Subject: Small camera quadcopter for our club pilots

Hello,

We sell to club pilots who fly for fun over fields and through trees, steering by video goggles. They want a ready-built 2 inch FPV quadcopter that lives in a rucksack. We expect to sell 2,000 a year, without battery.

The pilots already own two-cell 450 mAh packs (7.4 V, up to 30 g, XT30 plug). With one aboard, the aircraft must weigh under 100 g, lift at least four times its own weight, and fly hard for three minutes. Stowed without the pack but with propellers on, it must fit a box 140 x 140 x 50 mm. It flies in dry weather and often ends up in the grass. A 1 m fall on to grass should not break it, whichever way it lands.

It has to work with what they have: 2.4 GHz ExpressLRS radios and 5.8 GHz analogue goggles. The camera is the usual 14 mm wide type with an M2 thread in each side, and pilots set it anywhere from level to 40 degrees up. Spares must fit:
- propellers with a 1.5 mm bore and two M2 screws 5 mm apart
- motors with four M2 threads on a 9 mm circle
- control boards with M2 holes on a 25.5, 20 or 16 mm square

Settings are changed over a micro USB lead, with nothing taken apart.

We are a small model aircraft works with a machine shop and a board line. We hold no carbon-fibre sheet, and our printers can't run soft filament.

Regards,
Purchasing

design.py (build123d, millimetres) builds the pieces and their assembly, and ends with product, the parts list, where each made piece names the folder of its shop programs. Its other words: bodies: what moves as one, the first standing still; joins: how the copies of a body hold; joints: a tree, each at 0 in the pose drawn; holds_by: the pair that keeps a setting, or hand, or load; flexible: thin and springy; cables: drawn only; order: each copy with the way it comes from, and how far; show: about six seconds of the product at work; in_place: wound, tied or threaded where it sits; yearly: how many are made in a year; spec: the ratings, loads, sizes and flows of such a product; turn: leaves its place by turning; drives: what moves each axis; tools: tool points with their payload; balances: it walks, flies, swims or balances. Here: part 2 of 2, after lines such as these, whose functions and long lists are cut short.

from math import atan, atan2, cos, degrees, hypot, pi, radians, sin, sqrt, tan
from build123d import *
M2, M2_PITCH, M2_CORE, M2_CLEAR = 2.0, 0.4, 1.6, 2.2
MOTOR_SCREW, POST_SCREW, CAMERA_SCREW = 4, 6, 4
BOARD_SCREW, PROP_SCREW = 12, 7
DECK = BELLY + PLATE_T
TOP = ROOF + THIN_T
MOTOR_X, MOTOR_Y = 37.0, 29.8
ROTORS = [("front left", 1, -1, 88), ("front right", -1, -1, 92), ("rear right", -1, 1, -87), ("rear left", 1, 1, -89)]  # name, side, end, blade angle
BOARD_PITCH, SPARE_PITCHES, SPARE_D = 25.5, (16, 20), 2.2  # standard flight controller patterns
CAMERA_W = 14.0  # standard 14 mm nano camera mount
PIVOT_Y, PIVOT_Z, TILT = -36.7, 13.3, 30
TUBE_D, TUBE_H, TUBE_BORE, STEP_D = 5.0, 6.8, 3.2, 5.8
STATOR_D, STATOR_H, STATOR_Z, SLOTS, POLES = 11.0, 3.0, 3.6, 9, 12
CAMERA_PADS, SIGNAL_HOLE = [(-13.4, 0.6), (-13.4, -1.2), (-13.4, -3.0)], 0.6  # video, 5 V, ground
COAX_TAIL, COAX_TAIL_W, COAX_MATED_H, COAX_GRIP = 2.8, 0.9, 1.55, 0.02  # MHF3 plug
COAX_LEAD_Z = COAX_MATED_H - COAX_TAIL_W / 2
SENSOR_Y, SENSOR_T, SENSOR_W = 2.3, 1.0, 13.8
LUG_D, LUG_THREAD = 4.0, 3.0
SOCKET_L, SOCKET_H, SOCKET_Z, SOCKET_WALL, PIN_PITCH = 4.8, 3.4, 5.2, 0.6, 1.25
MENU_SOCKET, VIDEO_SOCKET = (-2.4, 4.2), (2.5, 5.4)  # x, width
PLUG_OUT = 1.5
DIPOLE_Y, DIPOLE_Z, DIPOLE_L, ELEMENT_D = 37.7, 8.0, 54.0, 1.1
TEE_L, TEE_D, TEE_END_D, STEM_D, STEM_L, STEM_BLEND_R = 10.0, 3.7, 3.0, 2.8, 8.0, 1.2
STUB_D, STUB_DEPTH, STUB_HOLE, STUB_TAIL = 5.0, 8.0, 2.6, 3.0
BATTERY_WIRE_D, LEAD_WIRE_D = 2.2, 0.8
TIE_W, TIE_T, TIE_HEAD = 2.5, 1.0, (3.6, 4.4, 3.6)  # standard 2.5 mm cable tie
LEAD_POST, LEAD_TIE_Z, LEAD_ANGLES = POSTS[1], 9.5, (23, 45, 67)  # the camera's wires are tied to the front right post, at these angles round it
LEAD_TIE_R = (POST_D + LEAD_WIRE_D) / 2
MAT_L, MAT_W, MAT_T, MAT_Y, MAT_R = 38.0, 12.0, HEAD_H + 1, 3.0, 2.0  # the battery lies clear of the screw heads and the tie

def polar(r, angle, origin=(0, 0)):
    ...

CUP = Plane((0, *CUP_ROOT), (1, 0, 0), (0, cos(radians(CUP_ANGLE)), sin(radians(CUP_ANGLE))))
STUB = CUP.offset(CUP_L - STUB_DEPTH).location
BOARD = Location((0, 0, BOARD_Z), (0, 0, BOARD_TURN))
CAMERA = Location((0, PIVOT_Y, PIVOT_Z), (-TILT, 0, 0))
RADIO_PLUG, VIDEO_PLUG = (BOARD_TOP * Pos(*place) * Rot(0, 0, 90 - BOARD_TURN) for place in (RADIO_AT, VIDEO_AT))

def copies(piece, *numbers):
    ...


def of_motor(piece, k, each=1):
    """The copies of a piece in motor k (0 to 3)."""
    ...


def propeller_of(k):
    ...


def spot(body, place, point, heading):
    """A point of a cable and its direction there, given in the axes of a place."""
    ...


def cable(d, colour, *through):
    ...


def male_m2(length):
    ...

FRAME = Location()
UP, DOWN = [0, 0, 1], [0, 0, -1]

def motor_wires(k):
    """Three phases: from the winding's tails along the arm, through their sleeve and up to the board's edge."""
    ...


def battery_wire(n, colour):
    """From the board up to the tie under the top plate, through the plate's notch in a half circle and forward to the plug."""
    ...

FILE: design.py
def camera_wire(n, colour):
    """From the camera's plug in a bow that pays out for the tilt, down through the tie on the post, and along the deck to the board's underside. Neither run can reach a blade."""
    mouth, tied = SENSOR_Y + SENSOR_T + SOCKET_L + PLUG_OUT, polar(LEAD_TIE_R, LEAD_ANGLES[n], LEAD_POST)
    return cable(LEAD_WIRE_D, colour, spot("camera", CAMERA, (VIDEO_SOCKET[0] + (n - 1) * PIN_PITCH, mouth, SOCKET_Z), (0, 1, 0)),
                 spot("frame", FRAME, (0.5 + 1.0 * n, -22.0 + 0.3 * n, 14.2), (-0.55, 0.25, 1)),
                 spot("frame", FRAME, (-3.0, -23.2 + 0.8 * n, 16.4 + 0.3 * n), (-1, -0.5, 0)),
                 *(spot("frame", FRAME, (*tied, LEAD_TIE_Z + way * TIE_HEAD[1] / 2), DOWN) for way in (1, -1)),
                 spot("frame", FRAME, (tied[0], tied[1] + 2.8, DECK + LEAD_WIRE_D * 0.6), (0, 1, 0)),
                 spot("frame", FRAME, (-5.7 - 0.8 * n, -15.6, 4.5 + 0.8 * n), (-0.25 + 0.1 * n, 1, 0)),
                 spot("frame", BOARD, (*CAMERA_PADS[n], 0), (0, 0, 1)))


def motor_steps(k):
    """One motor, built on the bench. The bonded rotor is balanced with a dab of epoxy between its magnets."""
    outers, inners = of_motor("Bearing outer ring", k, 2), of_motor("Bearing inner ring", k, 2)
    return [
        {"group": f"rotor {k + 1}", "steps": [
            {"put": of_motor("Rotor cap", k)}, {"put": of_motor("Shaft", k), "from": DOWN, "travel": 12},
            {"put": of_motor("Rotor ring", k), "from": DOWN, "travel": 12}, {"put": of_motor("Magnet", k, POLES), "from": DOWN, "travel": 12}]},
        {"group": f"motor {k + 1}", "steps": [
            {"put": of_motor("Motor base", k)}, {"put": [outers[0], inners[0]], "from": DOWN, "travel": 6}, {"put": [outers[1], inners[1]], "from": UP, "travel": 6},
            {"put": of_motor("Stator core", k) + of_motor("Stator winding", k), "from": UP, "travel": 10},
            {"put": [f"@rotor {k + 1}"], "from": UP, "travel": 14}, {"put": of_motor("Shaft collar", k), "from": DOWN, "travel": 5}]},
        {"put": [f"@motor {k + 1}"], "from": UP, "travel": 10}]


def motor_joins(k):
    n = k + 1
    return [*([c, f"Motor base-{n}", "press"] for c in of_motor("Bearing outer ring", k, 2)), [f"Stator core-{n}", f"Motor base-{n}", "glue"],
            [f"Shaft-{n}", f"Rotor cap-{n}", "press"], [f"Rotor ring-{n}", f"Rotor cap-{n}", "glue"], [propeller_of(k), f"Shaft-{n}", "press"],
            [f"Shaft collar-{n}", f"Shaft-{n}", "glue"],  # retaining compound, about 60 N; it lets go under a soldering iron
            *([c, f"Rotor ring-{n}", "glue"] for c in of_motor("Magnet", k, POLES))]


CARBON = {"material": "carbon fibre", "finish": "#26272b plastic"}  # woven, bought in cut to outline; the bottom plate's weave lies at 45 degrees to the nose, close to the arms
NANO_CAMERA = "FPV nano camera 14 mm, 1200 TVL, 3.7 to 18 V 0.5 W"
STATOR = "wound brushless motor stator 1103, 9 slots, 8500 rpm/V, 7.4 to 11.1 V, 130 W peak"
PROPELLER = "three-blade propeller 2023 (2 x 2.3 inch), T-mount, 1.5 bore"  # a catalogue size, which the pilot replaces after a crash
BEARING = "ball bearing 681XZZ 1.5 x 4 x 2"
CAMERA_PARTS = ["Lens holder-1", "Camera board-1", "Lens-1", "Lens glass-1", "Camera sockets-1"]

product = {
    "name": "2 inch FPV quadcopter",
    "yearly": 2000,
    "pieces": {
        "Bottom plate": {"folder": "bottom_plate", **CARBON},
        "Top plate": {"folder": "top_plate", **CARBON},
        "Camera plate": {"folder": "camera_plate", **CARBON},
        "Post": {"folder": "post", "material": "aluminium 6061-T6", "finish": "#3b3d42 anodised aluminium"},
        "Motor base": {"folder": "motor_base", "material": "aluminium 7075-T6", "finish": "#4a4f57 anodised aluminium"},
        "Rotor cap": {"folder": "rotor_cap", "material": "aluminium 7075-T6", "finish": "#8794a1 anodised aluminium"},
        "Rotor ring": {"folder": "rotor_ring", "material": "free-cutting steel 11SMnPb30", "finish": "#8794a1 metal"},
        "Shaft": {"folder": "shaft", "material": "stainless steel 420", "finish": "stainless steel"},
        "Antenna mount": {"folder": "antenna_mount", "material": "TPU", "finish": "#ff9410 plastic"},
        "Main board": {"folder": "main_board", "material": "FR4", "finish": "black plastic"},
        "Battery pad": {"folder": "battery_pad", "material": "rubber", "finish": "black rubber"},
        "Propeller CW": {"bought": f"{PROPELLER}, clockwise", "material": "PC", "finish": "clear grey plastic", "grams": 0.88},
        "Propeller CCW": {"bought": f"{PROPELLER}, anticlockwise", "material": "PC", "finish": "clear grey plastic", "grams": 0.88},
        "Stator core": {"bought": STATOR, "material": "electrical steel M270-35A", "finish": "dark green paint", "grams": 0.8},
        "Stator winding": {"bought": STATOR, "material": "copper", "finish": "copper", "grams": 0.65},
        "Magnet": {"bought": "neodymium arc magnet N52H, 120 C, 13.5 x 11.4 x 3.4, 2.5 wide", "finish": "nickel", "grams": 0.07},
        "Bearing outer ring": {"bought": BEARING, "material": "bearing steel 100Cr6", "finish": "steel", "grams": 0.09},
        "Bearing inner ring": {"bought": BEARING, "material": "bearing steel 100Cr6", "finish": "steel", "grams": 0.04},
        "Shaft collar": {"bought": "brass retaining collar 1.2 x 3 x 1", "material": "brass C360", "finish": "brass"},
        "Motor screw": {"bought": f"button head socket screw M2x{MOTOR_SCREW}", "material": "bolt steel 23MnB4", "finish": "#7d7068 metal", "threads": male_m2(MOTOR_SCREW)},
        "Post screw": {"bought": f"ISO4762 M2x{POST_SCREW}", "finish": "blackened steel"},
        "Board screw": {"bought": f"ISO4762 M2x{BOARD_SCREW}", "finish": "blackened steel"},
        "Board nut": {"bought": "ISO4032 M2", "material": "PA6", "finish": "#c8202a plastic"},
        "Propeller screw": {"bought": f"button head socket screw M2x{PROP_SCREW} with nylon locking patch", "material": "bolt steel 23MnB4", "finish": "blackened steel", "threads": male_m2(PROP_SCREW)},
        "Camera screw": {"bought": f"button head socket screw M2x{CAMERA_SCREW} with nylon locking patch", "material": "bolt steel 23MnB4", "finish": "blackened steel", "threads": male_m2(CAMERA_SCREW)},
        "Grommet": {"bought": "silicone damping grommet, M3 hole to M2 screw", "material": "silicone", "finish": "#c8202a rubber"},
        "USB socket": {"bought": "micro USB B socket, upright, surface mount", "finish": "nickel", "inside": "black plastic", "grams": 0.25},
        "Antenna socket": {"bought": "MHF3 coaxial socket", "finish": "gold", "grams": 0.01},
        "Antenna plug": {"bought": "MHF3 coaxial plug for 0.81 lead", "finish": "gold", "grams": 0.03},
        "Capacitor": {"bought": "electrolytic capacitor 100 uF 16 V, low ESR, 5 x 11", "finish": "black plastic", "grams": 0.45},  # its can is bedded in silicone on the chips
        "Lens holder": {"bought": NANO_CAMERA, "material": "PC", "finish": "black plastic", "grams": 0.4,
                        "threads": [{"male": False, "d": M2, "pitch": M2_PITCH, "from": [side * CAMERA_W / 2, 0, 0], "to": [side * (CAMERA_W / 2 - LUG_THREAD), 0, 0]} for side in (1, -1)]},
        "Camera board": {"bought": NANO_CAMERA, "finish": "#1c1d1c plastic", "grams": 0.65},
        "Lens": {"bought": NANO_CAMERA, "finish": "#2b2c30 plastic", "grams": 0.7},
        "Lens glass": {"bought": NANO_CAMERA, "material": "glass", "finish": "clear", "grams": 0.07},
        "Camera sockets": {"bought": NANO_CAMERA, "finish": "#d9c9a8 plastic", "grams": 0.18},
        "Camera plug": {"bought": "1.25 mm plug, 3 pins", "material": "PA6", "finish": "white plastic", "grams": 0.06},
        "Receiver antenna": {"bought": "2.4 GHz T dipole antenna with sleeved wire elements", "flexible": True, "finish": "black plastic", "grams": 0.5},
        "Video antenna": {"bought": "5.8 GHz stub antenna 5 x 8", "finish": "black plastic", "grams": 0.5},
        "Battery plug": {"bought": "XT30U male plug 30 A", "finish": "yellow plastic", "grams": 0.9},
        "Battery strap": {"bought": "hook-and-loop strap 10 x 130", "material": "fabric", "finish": "black fabric", "grams": 0.9},  # one turn, without buckle and overlap
        "Cable tie": {"bought": "cable tie 2.5 x 100, cut short", "material": "PA6", "finish": "black plastic", "grams": 0.1},
        "Camera lead tie": {"bought": "cable tie 2.5 x 100, cut short", "material": "PA6", "finish": "black plastic", "grams": 0.1},
        "Wire sleeve": {"bought": "heat-shrink sleeve 4.8 x 7, over the motor wires", "finish": "#1e1f22 rubber", "grams": 0.03},
    },
    "bodies": {
        "frame": ["Bottom plate-1"],
        **{f"{name} rotor": [*of_motor("Shaft", k), *of_motor("Shaft collar", k), *of_motor("Rotor cap", k), *of_motor("Rotor ring", k), *of_motor("Magnet", k, POLES),
                             *of_motor("Bearing inner ring", k, 2), propeller_of(k), *of_motor("Propeller screw", k, 2)] for k, (name, *_) in enumerate(ROTORS)},
        "camera": [*CAMERA_PARTS, "Camera plug-1", *copies("Camera screw", 1, 2)],
    },
    "joins": [
        *(join for k in range(4) for join in motor_joins(k)),
        *([c, f"Motor base-{k + 1}", "glue"] for k in range(4) for c in of_motor("Motor screw", k, 4)),  # medium thread locker
        *([c, "Main board-1", "solder"] for c in ("USB socket-1", "Capacitor-1", *copies("Antenna socket", 1, 2, 3))),
        *([f"Antenna plug-{n}", f"Antenna socket-{n}", "press"] for n in (1, 2)),  # a sprung skirt snaps into a groove
        ["Camera plug-1", "Camera sockets-1", "press"],  # held by its contacts and two detents
        *([c, "Antenna mount-1", "press"] for c in (*copies("Post", 3, 4), "Receiver antenna-1")),  # the soft mount grips by stretching
        ["Video antenna-1", "Antenna mount-1", "clamp"],
        ["Cable tie-1", "Top plate-1", "tie"],
        ["Camera lead tie-1", "Post-2", "tie"],
        ["Battery pad-1", "Top plate-1", "glue"],  # self-adhesive
        ["Battery strap-1", "Top plate-1", "tie"],
        ["Battery strap-1", "Battery plug-1", "tie"],  # stowed; in flight the strap goes round the battery, which is sold apart
    ],
    "joints": [
        *({"name": f"{name} propeller", "type": "hinge", "on": "frame", "moves": f"{name} rotor", "at": [side * MOTOR_X, end * MOTOR_Y, DECK + TUBE_H / 2], "axis": UP}
          for name, side, end, _ in ROTORS),
        # The camera is set between level and 40 degrees up (turn -30 to 10); the range is all that the slots and decks allow.
        {"name": "camera tilt", "type": "turn-slide", "on": "frame", "moves": "camera", "at": [0, PIVOT_Y, PIVOT_Z], "axis": [0, 1, 0], "about": [-1, 0, 0], "range": {"slide": [-3.9, 1.3], "turn": [-62, 50]},
         "holds_by": ["Camera screw-1", "Camera plate-1"]},
    ],
    # 1.12 mN m an ampere: 5.5 A for long, 12 A at the controller's limit; 62,900 rpm without load.
    # With a 93 g aircraft a motor takes about 1.6 A at 17,800 rpm in a hover, and 7.5 A at 40,000 rpm (over 1 N) for seconds at full throttle.
    "drives": [{"joint": f"{name} propeller", "by": [f"Stator core-{k + 1}", f"Magnet-{k * POLES + 1}"], "rated": 0.006, "peak": 0.013, "speed": 377000, "brake": False}
               for k, (name, *_) in enumerate(ROTORS)],
    "tools": [{"on": "Battery pad-1", "at": [0, 0, TOP + MAT_T], "payload_kg": 0.03}],  # the 2S 450 mAh battery
    "balances": True,
    # Rails: battery 7.4 V (8.4 V full) from the XT30 plug over 18 AWG, 7 A mean and 30 A for seconds at full throttle, where the controller caps it by the board's current shunt;
    #   5 V 1.5 A from the board's step-down converter for camera, video amplifier and the speed controllers' 3.3 V regulator;
    #   4.6 V through a diode from the converter or from USB, for the 3.3 V regulators of flight controller, motion sensor, overlay and radios. USB reaches no motor.
    # Motors 1 to 4: each from its own gate driver and 12 A bridge on the board, over three 24 AWG wires; no brakes, and no encoders (back-voltage sensing).
    #   At 17 milliohms a path the four bridges lose 2 W at 5.5 A and 4 W at full throttle.
    # Camera: 5 V, ground and video over its three-wire lead. Receiver and video transmitter: one coaxial lead each to their antennas.
    # Stop: the radio's arming switch and its failsafe cut the four bridges; pulling the battery plug isolates.
    #   There is no fuse: the board measures the battery's voltage and current, and warns in the goggles.
    "cables": [
        *(wire for k in range(4) for wire in motor_wires(k)),
        battery_wire(0, "red"), battery_wire(1, "black"),
        camera_wire(0, "yellow"), camera_wire(1, "red"), camera_wire(2, "black"),
        cable(LEAD_WIRE_D, "black", spot("frame", RADIO_PLUG, (COAX_TAIL, 0, COAX_LEAD_Z), (1, 0, 0.3)), spot("frame", FRAME, (-7.6, -2.4, 11.7), (-0.1, 1, 0)), spot("frame", FRAME, (-4.6, 17, 11.6), (0.15, 1, -0.05)),
              spot("frame", FRAME, (0, DIPOLE_Y - STEM_L, DIPOLE_Z), (0, 1, 0))),
        cable(LEAD_WIRE_D, "black", spot("frame", VIDEO_PLUG, (COAX_TAIL, 0, COAX_LEAD_Z), (1, 0, 0)), spot("frame", FRAME, (7.0, 3, 12.2), (-0.35, 1, 0)), spot("frame", FRAME, (3.9, 12, 11.8), (0, 1, 0)),
              spot("frame", FRAME, (3.4, 21, 11.8), (-0.2, 1, 0)), spot("frame", STUB, (0, 0, -STUB_TAIL), (0, 0, 1))),
    ],
    "order": [
        {"put": ["Bottom plate-1"]},
        *(step for k in range(4) for step in motor_steps(k)),
        {"put": copies("Motor screw", *range(1, 17)), "from": DOWN, "travel": 8},
        {"put": copies("Wire sleeve", 1, 2, 3, 4), "in_place": "threaded"},
        {"put": copies("Board screw", 1, 2, 3, 4), "from": DOWN, "travel": 16},
        {"put": copies("Board nut", 1, 2, 3, 4), "from": UP, "travel": 14},
        {"group": "board", "steps": [  # the seven processors are loaded through their pads before the leads go on
            {"put": ["Main board-1"]}, {"put": ["Antenna socket-3"], "from": DOWN, "travel": 6}, {"put": ["USB socket-1"], "from": DOWN, "travel": 6},
            {"put": ["Capacitor-1", *copies("Antenna socket", 1, 2)], "from": UP, "travel": 6}, {"put": copies("Grommet", 1, 2, 3, 4), "from": DOWN, "travel": 8}]},
        {"put": ["@board"], "from": UP, "travel": 16},
        {"put": copies("Board nut", 5, 6, 7, 8), "from": UP, "travel": 10},
        {"put": copies("Post", 1, 2, 3, 4), "from": UP, "travel": 10},
        {"put": copies("Post screw", 1, 2, 3, 4), "from": DOWN, "travel": 10},
        {"group": "tail", "steps": [
            {"put": ["Antenna mount-1"]}, {"put": ["Video antenna-1"], "from": list(CUP.z_dir), "travel": 14},
            {"put": ["Receiver antenna-1"], "in_place": "threaded"}]},
        {"put": ["@tail"], "from": UP, "travel": 24},
        {"put": copies("Antenna plug", 1, 2), "from": UP, "travel": 10},
        {"group": "nose", "steps": [
            {"put": CAMERA_PARTS}, {"put": ["Camera plug-1"], "from": [0, cos(radians(TILT)), -sin(radians(TILT))], "travel": 8},
            {"put": ["Camera plate-1"], "from": [1, 0, 0], "travel": 6}, {"put": ["Camera screw-1"], "from": [1, 0, 0], "travel": 8},
            {"put": ["Camera plate-2"], "from": [-1, 0, 0], "travel": 6}, {"put": ["Camera screw-2"], "from": [-1, 0, 0], "travel": 8}]},
        {"put": ["@nose"], "from": UP, "travel": 26},
        {"put": ["Camera lead tie-1"], "in_place": "tied"},
        {"put": ["Top plate-1"], "from": UP, "travel": 12},
        {"put": copies("Post screw", 5, 6, 7, 8), "from": UP, "travel": 10},
        {"put": ["Cable tie-1"], "in_place": "tied"},
        {"put": ["Battery pad-1"], "from": UP, "travel": 8},
        {"put": ["Battery plug-1"], "from": UP, "travel": 8},
        {"put": ["Battery strap-1"], "in_place": "wound"},
        {"put": [propeller_of(k) for k in range(4)], "from": UP, "travel": 12},
        {"put": copies("Propeller screw", *range(1, 9)), "from": UP, "travel": 10},
    ],
    "show": [
        {"move": {"camera tilt.turn": -TILT}, "seconds": 0.8},
        {"move": {"camera tilt.turn": 0}, "seconds": 0.8},
        {"move": {f"{name} propeller": side * end * 720 for name, side, end, _ in ROTORS}, "seconds": 1.6, "steady": True},
        {"move": {f"{name} propeller": side * end * 3960 for name, side, end, _ in ROTORS}, "seconds": 3, "steady": True},
    ],
    "spec": {"grams": 63, "volts": 7.4, "mates": [["Bottom plate-1", f"holes {pitch}"] for pitch in (*SPARE_PITCHES, BOARD_PITCH)]},
}
